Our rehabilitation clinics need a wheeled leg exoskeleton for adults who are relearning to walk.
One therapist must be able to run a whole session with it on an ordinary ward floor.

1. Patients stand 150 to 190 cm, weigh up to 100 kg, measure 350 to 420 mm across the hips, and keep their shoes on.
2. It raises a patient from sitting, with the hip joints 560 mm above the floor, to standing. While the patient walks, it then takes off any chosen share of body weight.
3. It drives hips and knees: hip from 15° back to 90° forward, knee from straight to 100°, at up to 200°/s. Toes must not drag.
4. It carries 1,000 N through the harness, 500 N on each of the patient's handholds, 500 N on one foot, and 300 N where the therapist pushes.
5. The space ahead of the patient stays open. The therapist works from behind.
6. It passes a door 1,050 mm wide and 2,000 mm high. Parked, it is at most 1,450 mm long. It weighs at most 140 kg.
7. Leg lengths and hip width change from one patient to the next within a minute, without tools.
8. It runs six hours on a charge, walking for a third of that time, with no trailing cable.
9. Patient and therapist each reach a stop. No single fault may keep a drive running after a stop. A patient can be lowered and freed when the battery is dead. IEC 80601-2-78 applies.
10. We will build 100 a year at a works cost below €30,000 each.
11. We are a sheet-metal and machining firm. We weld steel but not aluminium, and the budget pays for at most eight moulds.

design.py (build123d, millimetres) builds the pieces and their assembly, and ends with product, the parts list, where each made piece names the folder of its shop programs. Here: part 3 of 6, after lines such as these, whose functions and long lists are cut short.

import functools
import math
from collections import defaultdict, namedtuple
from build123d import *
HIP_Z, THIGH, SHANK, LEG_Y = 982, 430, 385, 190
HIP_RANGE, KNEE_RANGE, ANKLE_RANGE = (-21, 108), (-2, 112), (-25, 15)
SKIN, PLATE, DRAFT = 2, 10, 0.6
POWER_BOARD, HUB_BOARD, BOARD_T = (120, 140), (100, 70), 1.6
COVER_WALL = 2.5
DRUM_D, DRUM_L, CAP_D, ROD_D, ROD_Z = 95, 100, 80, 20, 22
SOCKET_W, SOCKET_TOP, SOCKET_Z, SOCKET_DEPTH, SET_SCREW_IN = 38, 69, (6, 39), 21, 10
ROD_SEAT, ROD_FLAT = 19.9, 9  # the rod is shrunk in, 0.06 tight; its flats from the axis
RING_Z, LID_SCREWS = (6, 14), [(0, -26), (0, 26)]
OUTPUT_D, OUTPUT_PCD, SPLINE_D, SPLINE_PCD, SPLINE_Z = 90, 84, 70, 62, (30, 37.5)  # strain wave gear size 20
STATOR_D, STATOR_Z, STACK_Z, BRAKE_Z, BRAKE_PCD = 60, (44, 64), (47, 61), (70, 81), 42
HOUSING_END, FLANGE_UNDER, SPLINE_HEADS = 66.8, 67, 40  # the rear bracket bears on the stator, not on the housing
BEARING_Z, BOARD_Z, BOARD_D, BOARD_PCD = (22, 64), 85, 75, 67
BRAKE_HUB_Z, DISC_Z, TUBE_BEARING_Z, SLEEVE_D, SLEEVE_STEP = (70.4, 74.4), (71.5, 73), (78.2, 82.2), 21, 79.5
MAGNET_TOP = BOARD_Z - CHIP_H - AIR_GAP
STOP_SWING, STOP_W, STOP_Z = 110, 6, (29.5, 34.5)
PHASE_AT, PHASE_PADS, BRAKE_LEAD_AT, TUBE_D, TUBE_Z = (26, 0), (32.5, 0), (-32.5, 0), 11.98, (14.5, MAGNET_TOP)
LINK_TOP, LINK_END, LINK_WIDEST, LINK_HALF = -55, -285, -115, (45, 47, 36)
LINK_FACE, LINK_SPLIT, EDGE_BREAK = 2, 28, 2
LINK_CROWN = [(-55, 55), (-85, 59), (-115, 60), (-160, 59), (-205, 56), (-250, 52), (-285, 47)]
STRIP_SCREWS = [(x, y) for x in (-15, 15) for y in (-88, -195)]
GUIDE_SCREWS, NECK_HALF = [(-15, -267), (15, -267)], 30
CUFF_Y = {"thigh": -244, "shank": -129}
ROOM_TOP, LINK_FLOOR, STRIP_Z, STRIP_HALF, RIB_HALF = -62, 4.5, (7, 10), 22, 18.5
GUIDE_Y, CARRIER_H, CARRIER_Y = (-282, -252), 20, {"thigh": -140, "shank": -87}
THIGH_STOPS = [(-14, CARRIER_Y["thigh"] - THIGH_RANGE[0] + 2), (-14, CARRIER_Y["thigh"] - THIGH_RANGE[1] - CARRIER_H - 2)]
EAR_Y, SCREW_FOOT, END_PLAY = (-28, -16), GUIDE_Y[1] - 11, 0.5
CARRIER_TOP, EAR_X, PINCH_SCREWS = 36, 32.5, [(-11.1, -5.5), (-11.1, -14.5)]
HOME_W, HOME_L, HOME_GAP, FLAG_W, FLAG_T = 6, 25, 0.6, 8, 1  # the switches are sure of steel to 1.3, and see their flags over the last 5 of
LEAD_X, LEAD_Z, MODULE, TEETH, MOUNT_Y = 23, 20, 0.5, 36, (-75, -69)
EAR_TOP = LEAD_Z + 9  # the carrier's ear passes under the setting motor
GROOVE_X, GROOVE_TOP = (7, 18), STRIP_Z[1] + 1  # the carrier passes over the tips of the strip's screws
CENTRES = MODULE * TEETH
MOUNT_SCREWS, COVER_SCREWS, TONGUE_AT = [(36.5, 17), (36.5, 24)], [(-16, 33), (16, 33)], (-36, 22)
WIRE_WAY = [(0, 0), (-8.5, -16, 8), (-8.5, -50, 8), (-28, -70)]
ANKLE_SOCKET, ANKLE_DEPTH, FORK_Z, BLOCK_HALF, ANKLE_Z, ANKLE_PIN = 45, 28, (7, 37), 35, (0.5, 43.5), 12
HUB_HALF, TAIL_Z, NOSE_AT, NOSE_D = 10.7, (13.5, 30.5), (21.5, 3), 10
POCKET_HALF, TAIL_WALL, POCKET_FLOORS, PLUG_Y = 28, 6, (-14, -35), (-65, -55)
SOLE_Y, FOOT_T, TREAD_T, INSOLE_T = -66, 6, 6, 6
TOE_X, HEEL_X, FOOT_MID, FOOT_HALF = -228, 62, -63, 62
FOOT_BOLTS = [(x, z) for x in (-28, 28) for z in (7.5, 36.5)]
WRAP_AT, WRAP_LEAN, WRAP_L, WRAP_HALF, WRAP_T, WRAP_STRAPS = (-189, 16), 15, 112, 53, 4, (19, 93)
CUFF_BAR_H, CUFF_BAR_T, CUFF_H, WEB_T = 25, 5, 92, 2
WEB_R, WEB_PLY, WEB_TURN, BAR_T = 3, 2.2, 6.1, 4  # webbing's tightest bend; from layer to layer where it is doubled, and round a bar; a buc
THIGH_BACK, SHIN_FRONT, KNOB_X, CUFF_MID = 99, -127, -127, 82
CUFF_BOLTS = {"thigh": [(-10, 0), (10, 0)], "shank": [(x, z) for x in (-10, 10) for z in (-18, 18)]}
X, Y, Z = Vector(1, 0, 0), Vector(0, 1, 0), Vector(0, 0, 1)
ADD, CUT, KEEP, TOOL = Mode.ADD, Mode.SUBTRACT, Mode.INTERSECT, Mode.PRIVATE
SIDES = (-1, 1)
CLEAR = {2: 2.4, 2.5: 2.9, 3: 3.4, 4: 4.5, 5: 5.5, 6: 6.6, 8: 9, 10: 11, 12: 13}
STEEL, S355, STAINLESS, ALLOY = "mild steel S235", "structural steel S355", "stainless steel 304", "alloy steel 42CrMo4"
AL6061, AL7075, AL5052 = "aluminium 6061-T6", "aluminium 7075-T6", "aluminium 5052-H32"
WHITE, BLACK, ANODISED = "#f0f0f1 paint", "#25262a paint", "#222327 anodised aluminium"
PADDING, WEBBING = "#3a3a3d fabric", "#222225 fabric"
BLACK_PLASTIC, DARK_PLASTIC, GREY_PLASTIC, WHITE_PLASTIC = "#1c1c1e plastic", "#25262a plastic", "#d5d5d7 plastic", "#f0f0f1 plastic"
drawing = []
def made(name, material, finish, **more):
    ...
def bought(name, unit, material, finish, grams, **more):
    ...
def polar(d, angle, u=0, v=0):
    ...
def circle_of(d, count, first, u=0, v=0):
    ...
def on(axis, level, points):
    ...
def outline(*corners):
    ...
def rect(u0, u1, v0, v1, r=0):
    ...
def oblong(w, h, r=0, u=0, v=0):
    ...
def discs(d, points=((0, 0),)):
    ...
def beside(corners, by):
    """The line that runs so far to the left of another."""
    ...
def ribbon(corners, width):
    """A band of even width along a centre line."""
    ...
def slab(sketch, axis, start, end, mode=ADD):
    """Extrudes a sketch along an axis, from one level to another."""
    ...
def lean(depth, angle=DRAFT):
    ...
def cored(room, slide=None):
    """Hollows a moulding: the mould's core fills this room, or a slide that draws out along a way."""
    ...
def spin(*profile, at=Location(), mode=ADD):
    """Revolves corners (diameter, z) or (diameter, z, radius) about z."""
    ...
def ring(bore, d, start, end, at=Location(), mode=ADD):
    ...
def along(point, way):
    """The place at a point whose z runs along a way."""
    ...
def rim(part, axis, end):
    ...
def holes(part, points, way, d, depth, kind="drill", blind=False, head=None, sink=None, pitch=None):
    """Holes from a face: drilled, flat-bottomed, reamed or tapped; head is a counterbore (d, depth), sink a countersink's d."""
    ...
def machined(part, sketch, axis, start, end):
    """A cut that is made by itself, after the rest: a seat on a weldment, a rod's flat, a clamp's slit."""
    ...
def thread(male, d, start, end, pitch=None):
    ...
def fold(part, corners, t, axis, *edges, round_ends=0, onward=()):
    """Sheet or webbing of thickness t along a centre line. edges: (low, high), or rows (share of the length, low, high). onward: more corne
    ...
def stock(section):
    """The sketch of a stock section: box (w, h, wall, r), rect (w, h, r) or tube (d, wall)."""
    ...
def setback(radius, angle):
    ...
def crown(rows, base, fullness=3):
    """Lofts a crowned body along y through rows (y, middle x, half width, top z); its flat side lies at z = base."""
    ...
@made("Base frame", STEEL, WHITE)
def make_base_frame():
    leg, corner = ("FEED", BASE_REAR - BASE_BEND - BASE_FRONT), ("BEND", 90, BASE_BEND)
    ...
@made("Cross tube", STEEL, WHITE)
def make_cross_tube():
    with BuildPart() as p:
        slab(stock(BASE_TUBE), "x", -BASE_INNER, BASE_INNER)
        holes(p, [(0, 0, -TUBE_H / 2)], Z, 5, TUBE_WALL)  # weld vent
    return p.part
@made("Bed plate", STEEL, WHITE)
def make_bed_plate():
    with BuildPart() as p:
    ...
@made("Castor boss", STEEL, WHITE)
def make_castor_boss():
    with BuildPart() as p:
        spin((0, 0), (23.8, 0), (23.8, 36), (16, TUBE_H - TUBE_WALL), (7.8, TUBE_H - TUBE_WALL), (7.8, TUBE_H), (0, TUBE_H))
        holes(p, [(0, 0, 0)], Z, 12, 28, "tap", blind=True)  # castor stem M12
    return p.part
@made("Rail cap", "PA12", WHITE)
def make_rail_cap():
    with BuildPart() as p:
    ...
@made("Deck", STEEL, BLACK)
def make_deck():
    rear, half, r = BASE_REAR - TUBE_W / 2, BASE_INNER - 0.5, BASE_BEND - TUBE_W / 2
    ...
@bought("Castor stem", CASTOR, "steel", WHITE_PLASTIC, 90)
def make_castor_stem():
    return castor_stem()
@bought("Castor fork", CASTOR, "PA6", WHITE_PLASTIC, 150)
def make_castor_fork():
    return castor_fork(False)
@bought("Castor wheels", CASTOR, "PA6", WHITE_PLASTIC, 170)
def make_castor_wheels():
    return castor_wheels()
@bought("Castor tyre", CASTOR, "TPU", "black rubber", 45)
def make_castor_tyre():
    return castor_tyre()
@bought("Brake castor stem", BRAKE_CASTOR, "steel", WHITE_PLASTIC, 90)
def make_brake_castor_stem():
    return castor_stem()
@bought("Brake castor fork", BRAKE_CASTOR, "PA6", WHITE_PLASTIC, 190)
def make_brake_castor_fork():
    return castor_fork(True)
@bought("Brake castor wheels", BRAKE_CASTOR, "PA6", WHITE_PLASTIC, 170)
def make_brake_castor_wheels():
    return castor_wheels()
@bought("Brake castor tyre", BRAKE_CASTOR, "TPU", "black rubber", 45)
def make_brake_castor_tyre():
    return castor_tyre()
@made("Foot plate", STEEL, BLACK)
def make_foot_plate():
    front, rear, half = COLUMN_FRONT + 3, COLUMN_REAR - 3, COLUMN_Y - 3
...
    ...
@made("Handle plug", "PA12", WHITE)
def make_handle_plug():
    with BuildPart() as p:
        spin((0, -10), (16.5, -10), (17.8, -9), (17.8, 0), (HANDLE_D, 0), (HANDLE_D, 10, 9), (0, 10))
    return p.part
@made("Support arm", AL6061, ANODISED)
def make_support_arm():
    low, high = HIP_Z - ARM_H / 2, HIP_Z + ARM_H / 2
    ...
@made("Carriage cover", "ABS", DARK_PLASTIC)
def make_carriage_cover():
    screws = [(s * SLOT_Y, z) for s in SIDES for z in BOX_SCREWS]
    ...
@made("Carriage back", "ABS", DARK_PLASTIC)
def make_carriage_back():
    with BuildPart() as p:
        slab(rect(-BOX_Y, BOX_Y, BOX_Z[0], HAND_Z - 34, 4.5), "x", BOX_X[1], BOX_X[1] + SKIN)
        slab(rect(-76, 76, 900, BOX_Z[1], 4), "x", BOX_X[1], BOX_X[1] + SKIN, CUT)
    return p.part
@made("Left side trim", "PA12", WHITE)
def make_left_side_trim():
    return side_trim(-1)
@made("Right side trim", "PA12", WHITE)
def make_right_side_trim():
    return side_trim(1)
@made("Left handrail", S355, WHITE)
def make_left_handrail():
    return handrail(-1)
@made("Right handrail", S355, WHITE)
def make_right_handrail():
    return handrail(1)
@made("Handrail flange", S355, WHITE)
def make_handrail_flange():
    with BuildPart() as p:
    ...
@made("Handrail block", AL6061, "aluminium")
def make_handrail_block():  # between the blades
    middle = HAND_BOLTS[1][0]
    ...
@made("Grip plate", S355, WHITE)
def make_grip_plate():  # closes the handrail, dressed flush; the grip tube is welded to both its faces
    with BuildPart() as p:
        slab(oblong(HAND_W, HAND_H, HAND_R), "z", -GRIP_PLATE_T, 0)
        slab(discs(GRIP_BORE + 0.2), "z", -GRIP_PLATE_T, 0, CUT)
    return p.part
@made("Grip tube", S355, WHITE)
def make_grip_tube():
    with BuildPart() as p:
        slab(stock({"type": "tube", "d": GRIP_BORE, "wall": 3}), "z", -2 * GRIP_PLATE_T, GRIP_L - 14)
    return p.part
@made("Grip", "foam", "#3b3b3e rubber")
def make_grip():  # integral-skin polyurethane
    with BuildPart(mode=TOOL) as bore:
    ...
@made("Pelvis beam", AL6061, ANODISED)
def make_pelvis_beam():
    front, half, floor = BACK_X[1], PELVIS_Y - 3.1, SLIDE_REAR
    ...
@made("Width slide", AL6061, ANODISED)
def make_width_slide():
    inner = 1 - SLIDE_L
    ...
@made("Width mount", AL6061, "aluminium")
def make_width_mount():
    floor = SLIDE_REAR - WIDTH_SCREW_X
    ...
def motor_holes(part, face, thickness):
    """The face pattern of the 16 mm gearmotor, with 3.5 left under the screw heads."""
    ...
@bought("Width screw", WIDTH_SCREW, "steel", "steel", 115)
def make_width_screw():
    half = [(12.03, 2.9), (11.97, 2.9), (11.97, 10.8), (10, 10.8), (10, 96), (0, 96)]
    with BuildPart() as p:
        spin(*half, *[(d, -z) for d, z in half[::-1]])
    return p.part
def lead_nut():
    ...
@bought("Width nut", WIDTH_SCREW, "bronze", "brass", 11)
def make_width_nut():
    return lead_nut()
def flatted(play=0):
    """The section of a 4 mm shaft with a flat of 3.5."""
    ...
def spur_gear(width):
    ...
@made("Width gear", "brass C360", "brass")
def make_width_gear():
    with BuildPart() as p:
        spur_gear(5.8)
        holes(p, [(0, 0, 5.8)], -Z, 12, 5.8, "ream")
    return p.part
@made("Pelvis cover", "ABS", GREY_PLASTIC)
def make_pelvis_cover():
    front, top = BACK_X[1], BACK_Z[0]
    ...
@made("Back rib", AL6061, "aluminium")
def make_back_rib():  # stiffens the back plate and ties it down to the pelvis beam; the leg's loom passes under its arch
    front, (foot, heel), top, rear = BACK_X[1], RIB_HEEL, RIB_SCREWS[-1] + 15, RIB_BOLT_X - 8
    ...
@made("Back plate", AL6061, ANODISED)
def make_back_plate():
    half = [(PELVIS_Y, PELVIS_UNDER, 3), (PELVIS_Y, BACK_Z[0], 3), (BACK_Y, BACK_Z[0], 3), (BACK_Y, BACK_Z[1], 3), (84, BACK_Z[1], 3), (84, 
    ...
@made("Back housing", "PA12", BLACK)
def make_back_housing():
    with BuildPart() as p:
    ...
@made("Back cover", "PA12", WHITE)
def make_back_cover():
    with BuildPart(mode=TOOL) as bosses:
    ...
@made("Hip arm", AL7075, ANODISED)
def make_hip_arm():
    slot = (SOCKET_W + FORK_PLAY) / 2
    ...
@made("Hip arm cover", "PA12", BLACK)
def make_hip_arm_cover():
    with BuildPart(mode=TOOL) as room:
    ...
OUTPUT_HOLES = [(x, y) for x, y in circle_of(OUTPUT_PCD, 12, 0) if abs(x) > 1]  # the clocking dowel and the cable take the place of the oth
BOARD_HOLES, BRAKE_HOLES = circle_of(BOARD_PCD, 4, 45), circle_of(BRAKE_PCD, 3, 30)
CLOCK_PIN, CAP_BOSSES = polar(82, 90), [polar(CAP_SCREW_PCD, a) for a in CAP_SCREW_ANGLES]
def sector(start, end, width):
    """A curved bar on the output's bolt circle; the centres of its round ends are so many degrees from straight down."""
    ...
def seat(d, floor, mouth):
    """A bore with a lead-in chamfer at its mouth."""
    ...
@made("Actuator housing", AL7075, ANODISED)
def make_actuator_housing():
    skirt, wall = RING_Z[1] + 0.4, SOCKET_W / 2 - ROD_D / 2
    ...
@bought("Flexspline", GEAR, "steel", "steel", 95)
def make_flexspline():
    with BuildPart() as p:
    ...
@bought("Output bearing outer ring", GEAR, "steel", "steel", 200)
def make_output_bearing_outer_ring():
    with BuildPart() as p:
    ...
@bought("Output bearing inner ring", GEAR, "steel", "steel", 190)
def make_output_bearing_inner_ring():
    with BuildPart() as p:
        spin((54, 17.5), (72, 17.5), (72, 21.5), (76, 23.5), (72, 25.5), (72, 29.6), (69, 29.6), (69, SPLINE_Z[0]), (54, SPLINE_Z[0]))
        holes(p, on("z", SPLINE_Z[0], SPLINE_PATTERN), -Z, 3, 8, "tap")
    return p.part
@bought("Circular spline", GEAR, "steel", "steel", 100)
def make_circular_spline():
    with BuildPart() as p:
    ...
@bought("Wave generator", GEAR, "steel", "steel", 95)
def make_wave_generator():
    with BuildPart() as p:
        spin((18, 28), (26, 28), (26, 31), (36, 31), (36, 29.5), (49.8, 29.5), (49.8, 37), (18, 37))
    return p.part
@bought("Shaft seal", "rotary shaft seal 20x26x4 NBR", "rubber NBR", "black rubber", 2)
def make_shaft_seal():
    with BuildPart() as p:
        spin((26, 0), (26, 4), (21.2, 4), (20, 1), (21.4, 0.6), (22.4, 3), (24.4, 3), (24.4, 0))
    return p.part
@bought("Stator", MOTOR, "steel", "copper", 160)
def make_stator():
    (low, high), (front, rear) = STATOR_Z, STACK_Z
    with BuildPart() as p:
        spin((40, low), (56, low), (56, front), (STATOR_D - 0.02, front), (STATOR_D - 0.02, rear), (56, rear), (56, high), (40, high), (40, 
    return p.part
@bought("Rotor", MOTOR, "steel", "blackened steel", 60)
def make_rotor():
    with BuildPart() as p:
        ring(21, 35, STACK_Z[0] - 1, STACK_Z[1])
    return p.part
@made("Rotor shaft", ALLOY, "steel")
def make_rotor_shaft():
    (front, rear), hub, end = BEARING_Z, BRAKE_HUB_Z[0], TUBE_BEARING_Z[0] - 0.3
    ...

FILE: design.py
@made("Encoder sleeve", STAINLESS, "steel")
def make_encoder_sleeve():  # carries the motor's magnet ring on a shoulder, and inside it the bearing that centres the output's
    low, (floor, top) = BRAKE_HUB_Z[1], TUBE_BEARING_Z
    with BuildPart() as p:
        spin((16, low), (23, low), (23, SLEEVE_STEP), (SLEEVE_D - 0.03, SLEEVE_STEP), (SLEEVE_D - 0.03, top - 0.4), (SLEEVE_D - 0.4, top - 0.2), (18.4, top - 0.2), (18, top - 0.4), (18, floor), (16, floor))  # bearing 6701
    return p.part


TUBE_BEARING = "thin-section ball bearing 6701 ZZ, 12x18x4"


@bought("Tube bearing outer ring", TUBE_BEARING, "steel", "steel", 1.8)
def make_tube_bearing_outer_ring():
    with BuildPart() as p:
        ring(15.1, 18, *TUBE_BEARING_Z)
    return p.part


@bought("Tube bearing inner ring", TUBE_BEARING, "steel", "steel", 1.3)
def make_tube_bearing_inner_ring():
    with BuildPart() as p:
        ring(12, 14.9, *TUBE_BEARING_Z)
    return p.part


@made("Cable tube", STAINLESS, "steel")
def make_cable_tube():  # its foot stays 0.5 off the floor of its seat, so its length doesn't set the air gap
    with BuildPart() as p:
        slab(stock({"type": "tube", "d": 13, "wall": 1.5}), "z", *TUBE_Z)
        slab(discs(TUBE_D), "z", *TUBE_Z, KEEP)
    return p.part


@bought("Grommet", "rubber cable grommet, push-in bush for a 10 mm hole, bore 8.4", "rubber NBR", "black rubber", 0.2)
def make_grommet():
    with BuildPart() as p:
        spin((8.4, -1, 0.8), (14, -1), (14, 0), (9.95, 0), (9.95, 5), (8.4, 5))
    return p.part


@bought("Board grommet", "nylon snap bushing for a 10 mm hole, bore 8, with a rounded lip", "PA6", WHITE_PLASTIC, 0.3)
def make_board_grommet():
    with BuildPart() as p:
        spin((8, -0.8, 0.5), (10.02, -0.8), (10.02, BOARD_T), (12.5, BOARD_T), (12.5, BOARD_T + 1, 0.5), (8, BOARD_T + 1, 1.6))
    return p.part


@made("Rear bracket", AL6061, "aluminium")
def make_rear_bracket():
    tip, roof, floor = STACK_Z[1], STATOR_Z[1] + 0.5, BEARING_Z[1] + 5
    with BuildPart() as p:
        spin((22, BRAKE_Z[0]), (74, BRAKE_Z[0]), (74, FLANGE_UNDER), (STATOR_D - 0.03, FLANGE_UNDER), (STATOR_D - 0.03, tip + 0.2), (STATOR_D - 0.4, tip), (STATOR_D - 3, tip), (STATOR_D - 3, roof),
             (26.8, roof), (26, roof + 0.4), (26, floor), (22, floor))
        drawing[-1]["turned"] = p.part
        slab(rect(-5, 5, 28, 45), "z", tip, BRAKE_Z[0], CUT)
        slab(rect(PHASE_AT[0] - 3, 45, -8, 8), "z", tip, BRAKE_Z[0], CUT)
        holes(p, on("z", FLANGE_UNDER, BOARD_HOLES), Z, CLEAR[3], 3)
        holes(p, on("z", roof, BRAKE_HOLES), Z, 2.5, BRAKE_Z[0] - roof, "tap")
    return p.part


BRAKE = "spring-applied brake 48x11, 48 V 5 W, 0.6 N m"


@bought("Brake", BRAKE, "steel", "blackened steel", 95)
def make_brake():
    with BuildPart() as p:
        ring(24, 48, *BRAKE_Z)
        ring(0, 36, DISC_Z[0] - 0.1, DISC_Z[1] + 0.1, mode=CUT)
        holes(p, on("z", BRAKE_Z[1], BRAKE_HOLES), -Z, CLEAR[2.5], 11, head=(5, 3.5))
    return p.part


@bought("Brake disc", BRAKE, "steel", "steel", 15)
def make_brake_disc():
    (low, high), (under, over) = BRAKE_HUB_Z, DISC_Z
    with BuildPart() as p:
        spin((16, low), (22, low), (22, under), (35, under), (35, over), (22, over), (22, high), (16, high))
    return p.part


@bought("Motor encoder ring", "nonius magnet ring 56x41, 64 and 63 pole pairs, on a steel hub, bore 21", "steel", "blackened steel", 20)
def make_motor_encoder_ring():
    low, high = MAGNET_TOP - 1.8, MAGNET_TOP
    with BuildPart() as p:
        spin((SLEEVE_D, SLEEVE_STEP), (23, SLEEVE_STEP), (23, low - 0.6), (56, low - 0.6), (56, high), (41, high), (41, low), (SLEEVE_D, low))
    return p.part


@bought("Output encoder ring", "nonius magnet ring 29x12, 32 and 31 pole pairs, on a steel hub", "steel", "blackened steel", 4)
def make_output_encoder_ring():  # its hub stands on the tube bearing's inner ring
    with BuildPart() as p:
        ring(12, 29, MAGNET_TOP - 1.3, MAGNET_TOP)
        ring(12, 14, TUBE_BEARING_Z[1], MAGNET_TOP)
    return p.part


STOP_SCREWS = [polar(OUTPUT_PCD, a) for a in (-60, -30, 0)]


def joint_stop(start, end):
    """Screwed to the output ring; turned over, it serves the other leg."""
    with BuildPart() as p:
        slab(sector(start, end, STOP_W), "z", *STOP_Z)
        holes(p, on("z", STOP_Z[1], STOP_SCREWS), -Z, 3.1, STOP_Z[1] - STOP_Z[0])
    return p.part


@made("Hip stop", S355, "blackened steel")
def make_hip_stop():
    return joint_stop(90 - STOP_SWING - HIP_RANGE[0], 90 + STOP_SWING - HIP_RANGE[1])


@made("Knee stop", S355, "blackened steel")
def make_knee_stop():
    return joint_stop(KNEE_RANGE[1] - STOP_SWING, KNEE_RANGE[0] + STOP_SWING)


@bought("Board pillar", "hexagon standoff M3x15, male and female, steel", "steel", "zinc steel", 3)
def make_board_pillar():
    height = BOARD_Z - BRAKE_Z[0]
    with BuildPart() as p:
        slab(hexagon(5), "z", 0, height)
        slab(discs(3), "z", -9, 0)
        thread(True, 3, (0, 0, 0), (0, 0, -9))
        holes(p, [(0, 0, height)], -Z, 3, 7, "tap")
    return p.part


@bought("Hub pillar", "hexagon standoff M3x10, male and female", "brass", "brass", 2)
def make_hub_pillar():
    with BuildPart() as p:
        slab(hexagon(5), "z", 0, 10)
        slab(discs(3), "z", -5.5, 0)
        thread(True, 3, (0, 0, 0), (0, 0, -5.5))
        holes(p, [(0, 0, 10)], -Z, 3, 7, "tap")
    return p.part


@made("Joint board", "FR4", "green plastic")
def make_joint_board():
    with BuildPart() as p:
        ring(10, BOARD_D, 0, BOARD_T)
        slab(rect(-7, 7, 27, 45, 3), "z", 0, BOARD_T, CUT)
        slab(discs(3.2, BOARD_HOLES), "z", 0, BOARD_T, CUT)
    return p.part


@made("Outer cap", "PC-ABS", DARK_PLASTIC)
def make_outer_cap():
    start, wall, roof = SOCKET_Z[1], 1.8, DRUM_L - 1.8
    with BuildPart(mode=TOOL) as room:
        spin((0, start), (90.6, start), (90.3, 52.5), (CAP_D - 1.5, 60), (CAP_D - 1.8, 70), (CAP_D - 3.2, 72), (CAP_D - 2 * wall - 0.2, roof, 0.8), (0, roof))
    with BuildPart(mode=TOOL) as bosses:
        for spot in CAP_BOSSES:
            spin((0, 46), (9.6, 46), (10, 56), (9.2, 91, 1), (0, 91), at=Pos(*spot))
        spin((0, 45), (CAP_D - 2.7, 45), (CAP_D - 2 * wall - 0.2, roof), (0, roof), mode=CUT)
    with BuildPart() as p:
        spin((0, start), (DRUM_D, start), (DRUM_D - 0.3, 54, 2), (CAP_D + 3, 62, 2), (CAP_D + 2.7, 72), (CAP_D + 0.4, 73), (CAP_D - 0.2, DRUM_L, 2), (0, DRUM_L))
        add(bosses.part)
        cored(room.part - bosses.part)
        for spot in CAP_BOSSES:
            spin((0, 46), (CLEAR[3], 46), (CLEAR[3], 49), (5.7, 49), (6.6, DRUM_L), (0, DRUM_L), at=Pos(*spot), mode=CUT)
    return p.part


@made("Inner cap", "PA12", BLACK)
def make_inner_cap():
    with BuildPart() as p:
        slab(ribbon([(WIRE_WAY[2][0], -45.5), *WIRE_WAY[2:]], 6.1), "z", LINK_FACE, 4)  # closes the cable's groove
        slab(discs(6.1, WIRE_WAY[-1:]), "z", LINK_FACE, 4)
        spin((0, 0), (DRUM_D, 0, 2.5), (DRUM_D, RING_Z[0]), (DRUM_D - 4, RING_Z[0]), (DRUM_D - 4, 2), (0, 2))
        slab(discs(9, LID_SCREWS), "z", 1, RING_Z[0])
        holes(p, on("z", 0, LID_SCREWS), Z, CLEAR[3], RING_Z[0], head=(6, 3.5))
    return p.part


@made("Socket plug", "PA12", BLACK)
def make_socket_plug():
    with BuildPart() as p:
        slab(outline((-4.1, 46), (4.1, 46), (4.1, 61.9, 4), (-4.1, 61.9, 4)), "z", SOCKET_Z[1] - 1.2, SOCKET_Z[1])
    return p.part


# ---------------------------------------------------------------- Thigh and shank

def link_side(inset=0):
    return Edge.make_three_point_arc(*[(half - inset, y) for half, y in zip(LINK_HALF, (LINK_TOP, LINK_WIDEST, LINK_END))])


def link_half(y):
    side = link_side()
    return side.arc_center.X + math.sqrt(side.radius ** 2 - (y - side.arc_center.Y) ** 2)


def link_outline(inset, top, end, r):
    with BuildSketch() as sketch:
        with BuildLine():
            sides = [ThreePointArc(*[(s * (link_half(y) - inset), y) for y in (top, LINK_WIDEST, end)]) for s in SIDES]
            Line(sides[0] @ 0, sides[1] @ 0)
            Line(sides[0] @ 1, sides[1] @ 1)
        make_face()
        fillet(sketch.vertices(), r)
    return sketch.sketch


def link_body(limb):
    inner, outer = RING_Z
    wall = LINK_TOP - ROOM_TOP
    with BuildSketch() as neck:
        Circle(DRUM_D / 2)
        add([rect(-NECK_HALF, NECK_HALF, LINK_TOP, 0), rect(-NECK_HALF - 6, NECK_HALF + 6, LINK_TOP - 2, LINK_TOP)])
        fillet([v for v in neck.vertices() if math.isclose(abs(v.X), NECK_HALF)], 3.3)
    with BuildPart() as p:
        slab(link_outline(0, LINK_TOP, LINK_END, 4), "z", LINK_FACE, LINK_SPLIT)
        chamfer(rim(p, Axis.Z, 0), EDGE_BREAK)
        slab(neck.sketch, "z", inner, outer)
        spin((0, outer), (65.97, outer), (65.97, outer + 1), (32, outer + 1), (32, BEARING_Z[0] + 5), (0, BEARING_Z[0] + 5))  # inside
        seat(26, BEARING_Z[0] - 0.3, BEARING_Z[0] + 5)  # bearing 6803, with room for the stack's tolerances
        spin((0, inner), (24, inner), (24, outer - 1), (10.5, outer - 1), (10.5, 21), (22, 21), (22, 23), (0, 23), mode=CUT)
        slab(link_outline(COVER_WALL, ROOM_TOP, GUIDE_Y[0], 3.2), "z", LINK_FLOOR, LINK_SPLIT, CUT)
        slab(rect(-RIB_HALF, RIB_HALF, GUIDE_Y[0] + 7, ROOM_TOP - 9, 2), "z", LINK_FLOOR, STRIP_Z[0])  # bears the strip and keys the guide
        slab(rect(-10.5, 10.5, LINK_END, GUIDE_Y[0]), "z", ROD_Z - 10.5, LINK_SPLIT, CUT)
        slab(ribbon(WIRE_WAY, 6.5), "z", 0, 11.5, CUT)
        slab(discs(6.5, WIRE_WAY[-1:]), "z", 0, 11.5, CUT)
        holes(p, [(0, 0, 21)], -Z, 12, 7, "seat", sink=12.8)
        holes(p, on("z", outer, OUTPUT_HOLES), -Z, CLEAR[3], outer - inner)
        holes(p, [(*CLOCK_PIN, outer)], -Z, 4, outer - inner, "ream")
        holes(p, on("z", inner, LID_SCREWS), Z, 3, 9, "tap")
        holes(p, on("z", LINK_FACE, STRIP_SCREWS), Z, CLEAR[3], STRIP_Z[0] - LINK_FACE, sink=6.8)
        holes(p, on("z", LINK_FACE, GUIDE_SCREWS), Z, CLEAR[4], STRIP_Z[0] - LINK_FACE, sink=9)
        holes(p, [(x, CUFF_Y[limb] + y, LINK_FACE) for x, y in CUFF_BOLTS[limb]], Z, 4, STRIP_Z[0] - LINK_FACE, "tap")
        holes(p, on("y", LINK_TOP, MOUNT_SCREWS), -Y, CLEAR[3], wall, sink=6.8)
        holes(p, on("y", LINK_TOP, [TONGUE_AT]), -Y, 3, wall, "ream")
    return p.part


@made("Thigh body", AL7075, ANODISED)
def make_thigh_body():
    return link_body("thigh")


@made("Shank body", AL7075, ANODISED)
def make_shank_body():
    return link_body("shank")


@made("Link cover", "PC-ABS", WHITE_PLASTIC)
def make_link_cover():
    rows = lambda inset, ends: [(y - ends * ((y == LINK_TOP) - (y == LINK_END)), 0, link_half(y) - inset, top - inset) for y, top in LINK_CROWN]
    ends = lambda inset: outline(*[(y + s * (inset + lean(z - LINK_SPLIT, 1)), z) for y, s, z in ((LINK_END, 1, 20), (LINK_TOP, -1, 20), (LINK_TOP, -1, 70), (LINK_END, 1, 70))])
    x, z = TONGUE_AT
    with BuildPart(mode=TOOL) as room:
        add(crown(rows(COVER_WALL, 2), LINK_SPLIT - 1))
        slab(ends(2.8), "x", -60, 60, KEEP)
    with BuildPart(mode=TOOL) as tongue:
        extrude(Plane((x, ROOM_TOP - 2, 56), x_dir=X, z_dir=-Z) * oblong(7.4, 4.4, 1), amount=60.5 - z, taper=DRAFT)
        add(crown(rows(1, 0), LINK_SPLIT) + Pos(x, ROOM_TOP, z) * Box(10, 10, 16), mode=KEEP)
    with BuildPart() as p:
        add(crown(rows(0, 3), LINK_SPLIT))
        for way, (y, _, half, top) in ((1, rows(0, 3)[0]), (-1, rows(0, 3)[-1])):
            add(crown([(y + way * out, 0, half - drop, top - drop) for out, drop in ((0, 0), (2.1, 0.9), (3.1, 2.8))], LINK_SPLIT))
        slab(ends(0), "x", -60, 60, KEEP)
        cored(room.part)
        cored(slab(discs(ROD_D + 1, [(0, ROD_Z)]), "y", LINK_END - 60, GUIDE_Y[0] + 1, TOOL))
        add(tongue.part)
        holes(p, [(x, ROOM_TOP, z)], -Y, 3.2, 4.4)
        holes(p, on("y", LINK_END, COVER_SCREWS), Y, CLEAR[3], 3.5)
    return p.part


@made("Key strip", ALLOY, "blackened steel")
def make_key_strip():
    t = STRIP_Z[1] - STRIP_Z[0]
    with BuildPart() as p:
        slab(rect(-STRIP_HALF, STRIP_HALF, GUIDE_Y[1] + 1, ROOM_TOP - 9, 2), "z", *STRIP_Z)
        for span in ((-237, -217), (-180, -142), (-117, -98)):
            slab(rect(-8, 8, *span, 6), "z", *STRIP_Z, CUT)
        slab(discs(4.5, [(x, CUFF_Y["thigh"]) for x, _ in CUFF_BOLTS["thigh"]]), "z", *STRIP_Z, CUT)  # room for the cuff screws' tips
        holes(p, on("z", STRIP_Z[0], STRIP_SCREWS), Z, 3, t, "tap")
        holes(p, on("z", STRIP_Z[0], THIGH_STOPS), Z, 4, t, "ream")
    return p.part


@made("Rod carrier", "phosphor bronze", "bronze")
def make_rod_carrier():
    low, ear = LINK_FLOOR + 0.4, 13
    with BuildPart() as p:
        slab(outline((-26.5, low, 1), (ear + 4, low), (ear + 4, EAR_TOP), (ear - 3, CARRIER_TOP, 2), (-16, CARRIER_TOP, 2), (-20, 30, 2), (-20, 15, 4), (-26.5, 12.5, 1)), "y", -CARRIER_H, 0)
        slab(rect(ear, 40, 0, 40), "y", EAR_Y[1], 0, CUT)
        slab(outline((ear, low), (EAR_X, low, 1), (EAR_X, EAR_TOP, 9), (ear, EAR_TOP)), "y", *EAR_Y)
        slab(oblong(2 * STRIP_HALF + 3.4, 3.2, 1.59, 0, sum(STRIP_Z) / 2), "y", EAR_Y[0], 0, CUT)
        slab(rect(-RIB_HALF - 0.08, RIB_HALF + 0.08, 0, STRIP_Z[1]), "y", EAR_Y[0], 0, CUT)
        for s in SIDES:
            slab(rect(*sorted(s * x for x in GROOVE_X), STRIP_Z[0], GROOVE_TOP, 1.6), "y", EAR_Y[0], 0, CUT)
        holes(p, [(0, 0, ROD_Z)], -Y, ROD_D, CARRIER_H, "ream", sink=ROD_D + 0.8)
        holes(p, [(LEAD_X, EAR_Y[1], LEAD_Z)], -Y, 14, 12, "ream")
        holes(p, on("z", CARRIER_TOP, PINCH_SCREWS), -Z, 4.3, CARRIER_TOP - ROD_Z, "flat", blind=True)
        holes(p, on("z", GROOVE_TOP, PINCH_SCREWS), Z, 4, ROD_Z - GROOVE_TOP, "tap")
        machined(p, rect(-20, -8, ROD_Z - 0.75, ROD_Z + 0.75), "y", -CARRIER_H, 0)  # two screws draw the slit shut, and lie along the rod's flat
    return p.part

@made("Rod guide", AL6061, ANODISED)
def make_rod_guide():
    end, top = GUIDE_Y
    with BuildPart() as p:
        slab(outline((-23, LINK_FLOOR + 0.3, 1), (30, LINK_FLOOR + 0.3, 1), (30, 28, 3), (21, 38, 3), (-23, 38, 4)), "y", end, top)
        slab(rect(12.7, 40, 0, 40), "y", SCREW_FOOT, top, CUT)
        slab(rect(-RIB_HALF - 0.03, RIB_HALF + 0.03, 0, STRIP_Z[0]), "y", end, top, CUT)
        holes(p, [(0, top, ROD_Z)], -Y, 23, top - end, "ream")  # wrapped bush, ISO 3547
        holes(p, [(LEAD_X, SCREW_FOOT, LEAD_Z)], -Y, 8, SCREW_FOOT - end, "ream")
        holes(p, on("y", end, COVER_SCREWS), Y, 3, 7, "tap", blind=True)
        holes(p, on("z", STRIP_Z[0], GUIDE_SCREWS), Z, 4, 8.5, "tap", blind=True)
    return p.part


@made("Motor mount", AL6061, "aluminium")
def make_motor_mount():
    low, high = MOUNT_Y
    with BuildPart() as p:
        slab(outline((14, 12, 2), (39.7, 12), (39.7, 28), (32, 36, 4), (32, 47, 8), (14, 47, 8)), "y", low, high)
        slab(rect(33.2, 39.7, 12, 28), "y", high, ROOM_TOP)
        holes(p, [(LEAD_X, high, LEAD_Z)], -Y, 8, high - low, "ream")
        motor_holes(p, Plane((LEAD_X, high, LEAD_Z + CENTRES), x_dir=Z, z_dir=-Y), high - low)
        holes(p, on("y", ROOM_TOP, MOUNT_SCREWS), -Y, 3, ROOM_TOP - low, "tap")
    return p.part


def rod(length, sunk, notch):
    """sunk: how deep its lower end sits in the socket."""
    with BuildPart() as p:
        slab(stock({"type": "tube", "d": ROD_D, "wall": 4}), "z", 0, length)
        slab(discs(ROD_D - 0.04), "z", 0, length, KEEP)  # ground to f7
        machined(p, oblong(ROD_D, 13.4, 0, 0, CARRIER_H / 2), "x", -ROD_D / 2, -ROD_FLAT)  # for the carrier's screws
        for s in SIDES:
            machined(p, oblong(ROD_D, 6.4, 0, 0, length - sunk + SET_SCREW_IN), "x", s * ROD_FLAT, s * ROD_D / 2)  # for the set screws
        if notch:
            holes(p, [(0, ROD_D / 2, length - 8)], -Y, 9, 8)  # the cable leaves here
    return p.part


@made("Thigh rod", "hardened shaft steel", "blackened steel")
def make_thigh_rod():
    return rod(THIGH - SOCKET_TOP + SOCKET_DEPTH + CARRIER_Y["thigh"], SOCKET_DEPTH, True)


@made("Shank rod", "hardened shaft steel", "blackened steel")
def make_shank_rod():
    return rod(SHANK - ANKLE_SOCKET + ANKLE_DEPTH + CARRIER_Y["shank"], ANKLE_DEPTH, False)


def proximity_switch(face, way):
    """A shallow dimple marks the face that senses."""
    with BuildPart() as p:
        slab(rect(-HOME_W / 2, HOME_W / 2, -HOME_L, 0, 0.5), "z", 0, HOME_W)
        ring(0, 3, 0, 0.1, along(face, way), CUT)
    return p.part


@bought("Home switch", "inductive proximity switch 6x6x25, side sensing, range 1.6 mm, NPN, 12 to 24 V", "PBT", BLACK_PLASTIC, 3)
def make_home_switch():
    return proximity_switch((-HOME_W / 2, -HOME_W / 2, HOME_W / 2), X)


@bought("Width home switch", "inductive proximity switch 6x6x25, end sensing, range 1.6 mm, NPN, 12 to 24 V", "PBT", BLACK_PLASTIC, 3)
def make_width_home_switch():
    return proximity_switch((0, 0, HOME_W / 2), -Y)


@made("Home flag", "steel DC01", "zinc steel")
def make_home_flag():  # bronze and aluminium would more than halve the switches' range
    with BuildPart() as p:
        slab(oblong(FLAG_W, FLAG_W, 1), "z", 0, FLAG_T)
    return p.part


LEAD_SCREW = "lead screw Tr10x2 with bronze nut, ends machined"


@bought("Lead screw", LEAD_SCREW, "steel", "steel", 100)
def make_lead_screw():
    low, high = SCREW_FOOT + END_PLAY / 2, MOUNT_Y[0] - END_PLAY / 2
    with BuildPart() as p:
        spin((0, low - 8), (5.97, low - 8), (5.97, low), (10, low), (10, high), (5.97, high), (5.97, MOUNT_Y[1] + 1), (0, MOUNT_Y[1] + 1))
        slab(flatted(0.02), "z", MOUNT_Y[1] + 1, ROOM_TOP - 1)
    return p.part


@bought("Lead nut", LEAD_SCREW, "bronze", "brass", 11)
def make_lead_nut():
    return lead_nut()


@made("Spur gear", "brass C360", "brass")
def make_spur_gear():
    with BuildPart() as p:
        spur_gear(5)
        holes(p, [(0, 0, 5)], -Z, 2.9, 5)  # pilot for the broach
        slab(flatted(), "z", 0, 5, CUT)
    return p.part


SETTER = "brushless servo motor 16 mm with planetary gearhead, controller, direction input and pulse output, 12 V 5 W, 120 rpm, 0.25 N m"
SLOW_SETTER = "brushless servo motor 16 mm with planetary gearhead, controller, direction input and pulse output, 12 V 5 W, 50 rpm, 0.6 N m"


def gearmotor():
    with BuildPart() as p:
        spin((0, -46), (16, -46), (16, 0), (4.1, 0), (4.1, -5.9), (6.2, -5.9), (6.2, -8.1), (0, -8.1))
        holes(p, [(s * 5.5, 0, 0) for s in SIDES], -Z, 2, 4, "tap")
    return p.part


def gearmotor_shaft():
    with BuildPart() as p:
        spin((0, -8), (6, -8), (6, -6), (3.98, -6), (3.98, 5), (0, 5))
        slab(flatted(0.02), "z", 5, 12.5)
    return p.part


@bought("Setting motor", SETTER, "steel", "steel", 45)
def make_setting_motor():
    return gearmotor()


@bought("Setting motor shaft", SETTER, "steel", "steel", 3)
def make_setting_motor_shaft():
    return gearmotor_shaft()


@bought("Width motor", SLOW_SETTER, "steel", "steel", 48)
def make_width_motor():
    return gearmotor()


@bought("Width motor shaft", SLOW_SETTER, "steel", "steel", 3)
def make_width_motor_shaft():
    return gearmotor_shaft()


def bush(bore, d, length):
    with BuildPart() as p:
        spin((bore, 0), (d - 0.6, 0), (d, 0.6), (d, length - 0.6), (d - 0.6, length), (bore, length))
    return p.part


@bought("Rod bush", "PTFE-lined plain bush 20x23x30", "bronze", "brass", 23)
def make_rod_bush():
    return bush(20.02, 23, 30)


@bought("Screw bush", "PTFE-lined plain bush 6x8x6", "bronze", "brass", 1)
def make_screw_bush():
    return bush(6.02, 8, 6)


@bought("Pivot bush", "PTFE-lined plain bush 12x14x8", "bronze", "brass", 2.5)
def make_pivot_bush():
    return bush(12.03, 14, 8)


# ---------------------------------------------------------------- Buckles
#
# Each lies on z = 0 along x. One strap is sewn round the bar at its -x end; the other slides round the bar at its +x end, and its own pull jams its tail under the lip there

Buckle = namedtuple("Buckle", "web length high bar lips")
BUCKLE_25, BUCKLE_50 = Buckle(25, 48, 8, 4, (0, 3)), Buckle(50, 96, 8, 10, (3, 4))
LOCK_25, LOCK_38, LOCK_50 = Buckle(25, 42, 8, 5, (3, 8)), Buckle(38, 36, 6, 6, (3, 6)), Buckle(50, 56, 8, 10, (3, 10))
SEWN, SLIDING = SIDES


def bar_nose(buckle, end):
    """Where the edge lies that a strap pulls on."""
    lip = buckle.lips[end > 0]
    return end * (buckle.length / 2 - (lip and lip + 4) - buckle.bar)


def buckle_bars(buckle):
    for end in SIDES:
        nose = bar_nose(buckle, end)
        slab(oblong(buckle.bar + 7, buckle.web + 1, 0, nose + end * (buckle.bar + 1) / 2), "z", 0, buckle.high, CUT)
        slab(oblong(30, buckle.web + 1, 0, nose + end * 15), "z", 0, WEB_PLY + 0.1, CUT)
    for end in SIDES:
        slab(oblong(buckle.bar, BAR_T, 1.99, bar_nose(buckle, end) + end * buckle.bar / 2, BAR_T / 2), "y", -buckle.web / 2 - 1, buckle.web / 2 + 1)


def snap_buckle(buckle):
    """A side-release buckle, closed."""
    width, length, high = buckle.web + 7, buckle.length, buckle.high
    first, last = (bar_nose(buckle, end) for end in SIDES)
    middle = (first + last) / 2
    with BuildPart() as p:
        slab(oblong(length, width, 3), "z", 0, high)
        fillet(rim(p, Axis.Z, -1), 2)
        slab(discs(0.4 * length, [(middle, s * (width / 2 + 0.08 * length)) for s in SIDES]), "z", 0, high, CUT)
        slab(oblong(0.26 * length, width - 1, 3, middle), "z", 1.5, high - 2)
        slab(oblong(last - first - 10, 0.6 * width - 0.12 * length, 2, middle), "z", 0, high - 2, CUT)
        slab(oblong(0.8, width, 0, last - 5), "z", high - 1, high, CUT)
        buckle_bars(buckle)
    return p.part


def ladder_lock(buckle):
    half, end = buckle.web / 2 + 4, buckle.length / 2
    with BuildPart() as p:
        slab(outline((-end, -half, 3), (end, -half, 10), (end, half, 10), (-end, half, 3)), "z", 0, buckle.high)
        fillet(rim(p, Axis.Z, -1), 1.5)
        slab(rect(bar_nose(buckle, SEWN), bar_nose(buckle, SLIDING), 3.5 - half, half - 3.5), "z", 0, buckle.high, CUT)
        buckle_bars(buckle)
    return p.part


def lying(point, way, out):
    """A buckle's plane in its strap's sketch: its middle is over a point of the strap's centre line."""
    return Plane(Vector(point), x_dir=Vector(way), z_dir=Vector(out)).offset(WEB_T / 2)


def reeved(buckle, end, face, *back):
    """The last corners of a strap that comes in under one end of a buckle, turns round the bar, and lies back on itself along these corners of its own."""
    at = lambda u, v: tuple(face.from_local_coords((bar_nose(buckle, end) + end * u, 0, v - WEB_T / 2)))[:2]
    turn = [(*at(u, v), WEB_R) for u, v in ((-WEB_T / 2, 0), (-WEB_T / 2, WEB_TURN), (buckle.bar, WEB_TURN), (buckle.bar + 2.3, WEB_PLY))]
    return turn + beside([at(0, 0), *back], WEB_PLY * end * Z.cross(face.x_dir).dot(face.z_dir))[1:]


@bought("Buckle 25", "adjustable side-release buckle for 25 mm webbing", "acetal (POM)", BLACK_PLASTIC, 9)
def make_buckle_25():
    return snap_buckle(BUCKLE_25)


@bought("Buckle 50", "adjustable side-release buckle for 50 mm webbing", "acetal (POM)", BLACK_PLASTIC, 32)
def make_buckle_50():
    return snap_buckle(BUCKLE_50)


@bought("Strap slider", "sternum strap slider for 25 and 20 mm webbing", "acetal (POM)", BLACK_PLASTIC, 3)
def make_strap_slider():
    with BuildPart() as p:
        slab(oblong(36, 26, 4), "z", 0, 3)
        fillet(rim(p, Axis.Z, -1), 1)
        for s in SIDES:
            slab(oblong(27, 4, 1.5, 0, s * 7), "z", 0, 3, CUT)
    return p.part


@bought("Ladder lock 25", "ladder lock for 25 mm webbing", "acetal (POM)", BLACK_PLASTIC, 6)
def make_ladder_lock_25():
    return ladder_lock(LOCK_25)


@bought("Ladder lock 38", "ladder lock for 38 mm webbing", "acetal (POM)", BLACK_PLASTIC, 6)
def make_ladder_lock_38():
    return ladder_lock(LOCK_38)


@bought("Ladder lock 50", "ladder lock for 50 mm webbing", "acetal (POM)", BLACK_PLASTIC, 18)
def make_ladder_lock_50():
    return ladder_lock(LOCK_50)


# ---------------------------------------------------------------- Ankle and foot

@made("Ankle fork", AL7075, ANODISED)
def make_ankle_fork():
    half = [(SOCKET_W / 2, ANKLE_SOCKET, 1.5), (SOCKET_W / 2, 18, 6), (HUB_HALF, 4, 10), (HUB_HALF, -HUB_HALF, HUB_HALF - 0.1)]
    lands = lambda x, y, angle: tuple(Vector(x, y).rotate(Axis.Z, -angle))[:2]
    down, up = ANKLE_RANGE
    with BuildSketch() as lever:  # its nose rides on the spring's plunger, and its tail lands flat on the pocket's walls
        add(outline((0, 24), (SOCKET_W / 2, 24), (SOCKET_W / 2, 18, 6), polar(NOSE_D, 30, *NOSE_AT), NOSE_AT, polar(NOSE_D, 245, *NOSE_AT), (HUB_HALF, 2.5, 3.1), (HUB_HALF, -6.5, 8),
                    (*lands(TAIL_WALL, -12, up), 3.1), (*lands(TAIL_WALL, -33, up), 1), (*lands(-POCKET_HALF, -19.5, down), 1), (*lands(-POCKET_HALF, -12, down), 1), (-HUB_HALF, -9, 6), (-HUB_HALF, 0)))
        add(discs(NOSE_D, [NOSE_AT]))
    with BuildPart() as p:
        slab(outline(*half, *[(-x, y, r) for x, y, r in half[::-1]]), "z", *FORK_Z)
        slab(lever.sketch, "z", *TAIL_Z)
        holes(p, [(0, 0, FORK_Z[1])], -Z, 14, FORK_Z[1] - FORK_Z[0], "ream")
        holes(p, [(0, ANKLE_SOCKET, ROD_Z)], -Y, ROD_SEAT, ANKLE_DEPTH, "seat", sink=ROD_D + 1)
        for s in SIDES:
            holes(p, [(s * SOCKET_W / 2, ANKLE_SOCKET - SET_SCREW_IN, ROD_Z)], -s * X, 6, 10, "tap")
    return p.part


@made("Ankle block", AL7075, ANODISED)
def make_ankle_block():
    gap, spring = (FORK_Z[0] - 0.2, FORK_Z[1] + 0.2), [(NOSE_AT[0], SOLE_Y, ROD_Z)]
    with BuildPart() as p:
        slab(outline((-BLOCK_HALF, SOLE_Y), (BLOCK_HALF, SOLE_Y), (BLOCK_HALF, 25, 16), (-BLOCK_HALF, 25, 16)), "z", *ANKLE_Z)
        chamfer(rim(p, Axis.Z, 0) + rim(p, Axis.Z, -1), EDGE_BREAK)
        for wall, floor in zip((POCKET_HALF, TAIL_WALL), POCKET_FLOORS):
            slab(rect(-POCKET_HALF, wall, *gap, 6.5), "y", floor, 25, CUT)
        slab(rect(-40, 40, *gap), "y", 5, 25, CUT)
        holes(p, [(0, 0, ANKLE_Z[1])], -Z, ANKLE_PIN, ANKLE_Z[1] - ANKLE_Z[0], "ream")
        holes(p, on("y", SOLE_Y, FOOT_BOLTS), Y, 6, 15, "tap", blind=True)
        holes(p, [(-10, SOLE_Y, ROD_Z)], Y, 25, 26, "flat", blind=True)
        holes(p, spring, Y, 20.5, 5 - SOLE_Y, "flat")
        holes(p, spring, Y, 22, 17, "tap", blind=True)
    return p.part


@made("Ankle pin", ALLOY, "blackened steel")
def make_ankle_pin():
    low, high = ANKLE_Z
    with BuildPart() as p:
        spin((0, low), (11, low), (ANKLE_PIN - 0.02, low + 0.8), (ANKLE_PIN - 0.02, high - 6.2), (ANKLE_PIN + 0.05, high - 6), (ANKLE_PIN + 0.05, high - 0.3), (11.4, high), (0, high))
    return p.part


PLUNGER_Y = (NOSE_AT[1] - NOSE_D / 2 - 2, NOSE_AT[1] - NOSE_D / 2)
SPRING_D, SPRING_WIRE, SPRING_L = 20, 3.2, PLUNGER_Y[0] - PLUG_Y[1]
SPRING_FREE = SPRING_L + 11  # 26.5 N/mm: 6.3 N m lift the toes at neutral, and 8.5 with the plug screwed in by 4


@made("Spring plunger", ALLOY, "blackened steel")
def make_spring_plunger():
    low, high = PLUNGER_Y
    with BuildPart() as p:
        spin((0, low - 12), (11, low - 12), (13, low - 11), (13, low), (19.6, low), (19.6, high - 1), (17.6, high), (0, high))
        holes(p, [(0, 0, low - 12)], Z, 8, 9, "ream", blind=True)  # for its guide pin
    return p.part


@made("Spring plug", "phosphor bronze", "bronze")
def make_spring_plug():  # guides the plunger, and sets the preload with a pin spanner through the sole
    low, high = PLUG_Y
    with BuildPart() as p:
        spin((0, low), (20, low), (22, low + 1), (22, high - 1), (20, high), (13, high), (13, high + 19), (11, high + 20), (0, high + 20))
        thread(True, 22, (0, 0, low), (0, 0, high))
        holes(p, [(0, 0, high + 20)], -Z, 8.1, high + 20 - low, "ream")
        holes(p, on("z", low, circle_of(14.5, 2, 0)), Z, 3, 4, blind=True)
    return p.part


@made("Toe spring", "spring steel", "steel")
def make_toe_spring():  # valve spring wire VDSiCr, EN 10270-2, shot peened
    with BuildPart() as p:
        ring(SPRING_D - 2 * SPRING_WIRE, SPRING_D, 0, SPRING_L)
    return p.part


WRAP = Pos(*WRAP_AT, FOOT_MID) * Rot(0, 0, WRAP_LEAN)


INSOLE_TOP, SOLE_STRAP_HALF = SOLE_Y + INSOLE_T, WRAP_HALF - WRAP_T - WEB_T / 2
SOLE_STRAP_X = [WRAP_AT[0] + u / math.cos(math.radians(WRAP_LEAN)) + 14 for u in WRAP_STRAPS]


def wrap_slots(low, high):
    """The sole straps come up through these"""
    for x in SOLE_STRAP_X:
        for s in SIDES:
            slab(oblong(28, 6, 1.5, x, FOOT_MID + s * (SOLE_STRAP_HALF - 1)), "y", low, high, CUT)


def sole(ear):
    inner, outer = FOOT_MID - FOOT_HALF, FOOT_MID + FOOT_HALF
    lug = [(BLOCK_HALF, outer, 3), (BLOCK_HALF, ANKLE_Z[1], 2), (-BLOCK_HALF, ANKLE_Z[1], 2), (-BLOCK_HALF, outer, 6)]
    return outline((TOE_X, inner, 32), (HEEL_X, inner, 40), (HEEL_X, outer, 22), *lug[:4 * ear], (TOE_X, outer, 32))


@made("Footplate", AL7075, ANODISED)
def make_footplate():
    low = SOLE_Y - FOOT_T
    with BuildPart() as p:
        slab(sole(True), "y", low, SOLE_Y)
        wrap_slots(low, SOLE_Y)
        slab(discs(24, [(x, FOOT_MID + z) for x in range(-195, -60, 33) for z in (-18, 18)]), "y", low, SOLE_Y, CUT)
        slab(discs(19, [(NOSE_AT[0], ROD_Z)]), "y", low, SOLE_Y, CUT)  # for the spring plug's spanner
        holes(p, on("y", low, FOOT_BOLTS), Y, CLEAR[6], FOOT_T)
    return p.part


@made("Tread", "rubber NR", "black rubber")
def make_tread():
    low, high = SOLE_Y - FOOT_T - TREAD_T, SOLE_Y - FOOT_T
    with BuildPart() as p:
        slab(sole(True), "y", low, high)
        slab(discs(11, FOOT_BOLTS), "y", low, high, CUT)
        slab(discs(18, [(NOSE_AT[0], ROD_Z)]), "y", low, high, CUT)
        for x in SOLE_STRAP_X:
            slab(oblong(28, 2 * SOLE_STRAP_HALF + 4, 1.5, x, FOOT_MID), "y", low, high, CUT)
    return p.part


@made("Insole", "foam", "#333336 rubber")
def make_insole():  # EVA
    with BuildPart() as p:
        slab(sole(False), "y", SOLE_Y, SOLE_Y + INSOLE_T)
        wrap_slots(SOLE_Y, SOLE_Y + INSOLE_T)
    return p.part


@made("Sole strap", "fabric", WEBBING)
def make_sole_strap():  # passes under the footplate; flaps and heel bands are sewn to its ends
    under, half = SOLE_Y - FOOT_T - WEB_T / 2, SOLE_STRAP_HALF
    with BuildPart() as p:
        fold(p, [(-38, -half), (under, -half, 3), (under, half, 3), (-38, half)], WEB_T, "x", (-12.5, 12.5))
    return p.part


def wrap_floor(u):
    """Where the insole lies, so far along the leaning wrap."""
    return (INSOLE_TOP - WRAP_AT[1]) / math.cos(math.radians(WRAP_LEAN)) - lean(u, WRAP_LEAN)


def flap(out, top, r, lap):
    """Rises from the insole on one side, and reaches lap degrees past the crown of the instep."""
    half, past = WRAP_HALF - WRAP_T / 2, setback(r, lap)
    knee = (top, r - half - past - 0.1)
    corners = [(-130, half), (top, half, r), (*knee, r), polar(2 * past + 2, 270 - lap, *knee)]
    with BuildPart() as p:
        fold(p, [(y, out * z, *radius) for y, z, *radius in corners], WRAP_T, "x", (0, WRAP_L))
        slab(outline((-5, wrap_floor(-5)), (120, wrap_floor(120)), (120, -140), (-5, -140)), "z", -60, 60, CUT)
        slab(rect(WRAP_STRAPS[0] + 19, WRAP_STRAPS[1] - 19, -150, top - r - 4, 12), "z", -60, 60, CUT)
    return p.part


OUTER_FLAP, INNER_FLAP = (-WRAP_T / 2, 46, 55), (-1.5 * WRAP_T, 51, 30)


@made("Left outer flap", "fabric", PADDING)
def make_left_outer_flap():
    return flap(1, *OUTER_FLAP)


@made("Right outer flap", "fabric", PADDING)
def make_right_outer_flap():
    return flap(-1, *OUTER_FLAP)


@made("Left inner flap", "fabric", PADDING)
def make_left_inner_flap():
    return flap(-1, *INNER_FLAP)


@made("Right inner flap", "fabric", PADDING)
def make_right_inner_flap():
    return flap(1, *INNER_FLAP)


LOCK_HEIGHT, STRAP_HALF = 28, WRAP_HALF + WEB_T / 2


def foot_strap(u):
    """From the outer flap over the foot, round the ladder lock's bar, and back up as the tail to pull."""
    lock, over = lying((wrap_floor(u) + LOCK_HEIGHT, -STRAP_HALF), X, -Y), (1, -STRAP_HALF, 48.8)
    with BuildPart() as p:
        fold(p, [(wrap_floor(u) + 3.5, STRAP_HALF), (1, STRAP_HALF, 49), over, *reeved(LOCK_25, SLIDING, lock, (lock.origin.X + 42, -STRAP_HALF))], WEB_T, "x", (-12.5, 12.5))
    return p.part


@made("Toe strap", "fabric", WEBBING)
def make_toe_strap():
    return foot_strap(WRAP_STRAPS[0])


@made("Instep strap", "fabric", WEBBING)
def make_instep_strap():
    return foot_strap(WRAP_STRAPS[1])


@made("Lock tab", "fabric", WEBBING)
def make_lock_tab():  # bar tacked through flap and sole strap, with the lock swung up
    root = (3.5 - LOCK_HEIGHT, -STRAP_HALF)
    with BuildPart() as p:
        fold(p, [root, *reeved(LOCK_25, SEWN, lying((0, -STRAP_HALF), X, -Y), root)], WEB_T, "x", (-12.5, 12.5))
    return p.part


HEEL_HALF, HEEL_BACK, HEEL_LEVEL_X, HEEL_LOCK_X = WRAP_HALF + 3, HEEL_X - 8, -33, -8
UPPER_HEEL, LOWER_HEEL = (SOLE_STRAP_HALF, -37.5, 0), (SOLE_STRAP_HALF - WEB_T, -58, -38)  # half width at the root; lower edge there and at the heel


def heel_side(side, root):
    """From the instep's flap back to the corner of the heel."""
    return [(x, FOOT_MID + side * z, *r) for x, z, *r in ((-86, root), (-56, root, 12), (-38, HEEL_HALF, 12), (HEEL_BACK, HEEL_HALF, 48))]


def heel_lock(side):
    return lying((HEEL_LOCK_X, FOOT_MID + side * HEEL_HALF), X, side * Y)


def rising_band(side, onward):
    root, ends, heel = UPPER_HEEL
    rise = [(0, ends), *[(0.4 + 0.06 * k, ends + (heel - ends) * k / 10) for k in range(11)]]
    with BuildPart() as p:
        fold(p, [*heel_side(side, root)[:3], (HEEL_LEVEL_X, FOOT_MID + side * HEEL_HALF)], WEB_T, "y", *[(share, y, y + 25) for share, y in rise], onward=onward)
    return p.part


def upper_heel_band(inner):
    far, near = (heel_side(s, 0)[-1] for s in (-inner, inner))
    return rising_band(-inner, [far, near, *reeved(LOCK_25, SLIDING, heel_lock(inner), near, (HEEL_BACK, FOOT_MID))])


def heel_tab(inner):
    return rising_band(inner, reeved(LOCK_25, SEWN, heel_lock(inner), (HEEL_LEVEL_X - 2, FOOT_MID + inner * HEEL_HALF)))


@made("Left upper heel band", "fabric", WEBBING)
def make_left_upper_heel_band():
    return upper_heel_band(-1)


@made("Right upper heel band", "fabric", WEBBING)
def make_right_upper_heel_band():
    return upper_heel_band(1)


@made("Left heel tab", "fabric", WEBBING)
def make_left_heel_tab():
    return heel_tab(-1)


@made("Right heel tab", "fabric", WEBBING)
def make_right_heel_tab():
    return heel_tab(1)


@made("Lower heel band", "fabric", WEBBING)
def make_lower_heel_band():
    root, ends, heel = LOWER_HEEL
    rise = [(0, ends), *[(0.06 + k / 100, ends + (heel - ends) * k / 10) for k in range(11)]]
    with BuildPart() as p:
        fold(p, heel_side(-1, root) + heel_side(1, root)[::-1], WEB_T, "y", *[(share, y, y + 25) for share, y in rise + [(1 - share, y) for share, y in rise[::-1]]])
    return p.part


# ---------------------------------------------------------------- Cuffs
#
# Pads, liners and belts are foam faced with fabric, and the thigh shell is bent hot over a former

def band(corners, t, height, round_ends=0, punched=(), way=Y):
    with BuildPart() as p:
        fold(p, corners, t, "z", (-height / 2, height / 2), round_ends=round_ends)
        for point in punched:
            ring(0, CLEAR[5], -t, t, along(point, way), CUT)
    return p.part


def horseshoe(apex, ends, half, r, inset=0, middle=CUFF_MID):
    """A U about the middle of the limb, closed at x = apex."""
    apex, half, r = apex + inset * math.copysign(1, ends - apex), half - inset, r - inset
    return [(ends, middle - half), (apex, middle - half, r), (apex, middle + half, r), (ends, middle + half)]


SHELL_BOLTS = [(CUFF_MID + s * 6.5, 0) for s in SIDES]
THIGH_MID, THIGH_HALF, THIGH_R = 81, 74, 61  # the cuffs pass each other at the narrowest setting
THIGH_WEB_Y = THIGH_MID + THIGH_HALF + WEB_T / 2
THIGH_WEB_X, BRACKET_REAR, BRACKET_END = THIGH_BACK + WEB_T / 2, THIGH_BACK + WEB_T + CUFF_BAR_T, CUFF_MID + 20
BUCKLE_SCREW_X, TAB_Z = 24, 27
PLATE_POSTS, WEDGE_SCREWS = [(CUFF_MID, s * 19) for s in SIDES], [(84, s * 6) for s in SIDES]


@made("Thigh bracket", ALLOY, BLACK)
def make_thigh_bracket():
    middle = CUFF_BAR_T / 2
    with BuildPart() as p:
        fold(p, [(-20, middle), (BRACKET_REAR - middle, middle, 12.5), (BRACKET_REAR - middle, BRACKET_END)], CUFF_BAR_T, "z", (-CUFF_BAR_H / 2, CUFF_BAR_H / 2), round_ends=4)
        holes(p, on("y", CUFF_BAR_T, CUFF_BOLTS["thigh"]), -Y, CLEAR[4], CUFF_BAR_T, sink=9)
        holes(p, [(BUCKLE_SCREW_X, 0, 0)], Y, 4, CUFF_BAR_T, "tap")
        holes(p, on("y", 0, WEDGE_SCREWS), Y, 3.2, CUFF_BAR_T)
        holes(p, on("x", BRACKET_REAR, SHELL_BOLTS), -X, 4, CUFF_BAR_T, "tap")
    return p.part


@made("Thigh wedge", "PA12", BLACK)
def make_thigh_wedge():  # backs the shell's bend in the bracket's corner
    x = WEDGE_SCREWS[0][0]
    with BuildPart() as p:
        slab(rect(x - 6, x + 6, CUFF_BAR_T, 45), "z", -CUFF_BAR_H / 2, CUFF_BAR_H / 2)
        slab(discs(2 * THIGH_R, [(THIGH_BACK - THIGH_R, THIGH_MID - THIGH_HALF + THIGH_R)]), "z", -CUFF_BAR_H, CUFF_BAR_H, CUT)
        holes(p, on("y", CUFF_BAR_T, WEDGE_SCREWS), Y, 2.3, 11)
    return p.part


@made("Thigh shell", "ABS", BLACK_PLASTIC)
def make_thigh_shell():  # ends with the bracket, so that the cuff's inner side is soft and opens to the thigh
    with BuildPart() as p:
        fold(p, [*horseshoe(THIGH_BACK, 0, THIGH_HALF, THIGH_R, 2, THIGH_MID)[:2], (THIGH_BACK - 2, BRACKET_END)], 4, "z", (6 - CUFF_H / 2, CUFF_H / 2 - 6), round_ends=14)
        holes(p, on("x", THIGH_BACK - 4, SHELL_BOLTS), X, CLEAR[4], 4, sink=9)
        holes(p, [(BUCKLE_SCREW_X, THIGH_MID - THIGH_HALF + 4, 0)], -Y, CLEAR[4], 4, sink=9)
    return p.part


@bought("Sleeve nut", "countersunk sleeve nut M4, 5x6.5", "stainless steel", "steel", 0.7)
def make_sleeve_nut():
    with BuildPart() as p:
        spin((0, 0), (9, 0), (5, -2), (5, -6.5), (0, -6.5))
        holes(p, [(0, 0, -6.5)], Z, 4, 6.5, "tap")
    return p.part


THIGH_REAR = [*horseshoe(THIGH_BACK, -28, THIGH_HALF, THIGH_R, 4, THIGH_MID)[:2], (THIGH_BACK - 4, THIGH_MID + THIGH_HALF, 52), (-28, THIGH_MID + THIGH_HALF)]


@made("Thigh pad", "fabric", PADDING)
def make_thigh_pad():
    return band(beside(THIGH_REAR, 1.5), 3, CUFF_H, 14)


@made("Thigh liner", "fabric", PADDING)
def make_thigh_liner():
    return band(beside(THIGH_REAR, 5.5), 5, CUFF_H, 14)


THIGH_WEB_FRONT, THIGH_WEB_R, KEEPER_Y, KEEPER_TURN = -99, 65, 82.5, 43
THIGH_WEB = [(THIGH_WEB_FRONT, 59, 40), (THIGH_WEB_FRONT, THIGH_WEB_Y, THIGH_WEB_R)]
THIGH_FRONT = [(-76, 36), *THIGH_WEB, (-32, THIGH_WEB_Y)]
THIGH_BUCKLE = lying((-67, 27), (-1, 1), (-1, -1))


@made("Thigh front pad", "fabric", PADDING)
def make_thigh_front_pad():
    return band(beside(THIGH_FRONT, -2.5), 3, CUFF_H, 14)


@made("Thigh front liner", "fabric", PADDING)
def make_thigh_front_liner():
    return band(beside(THIGH_FRONT, -6.5), 5, CUFF_H, 14)
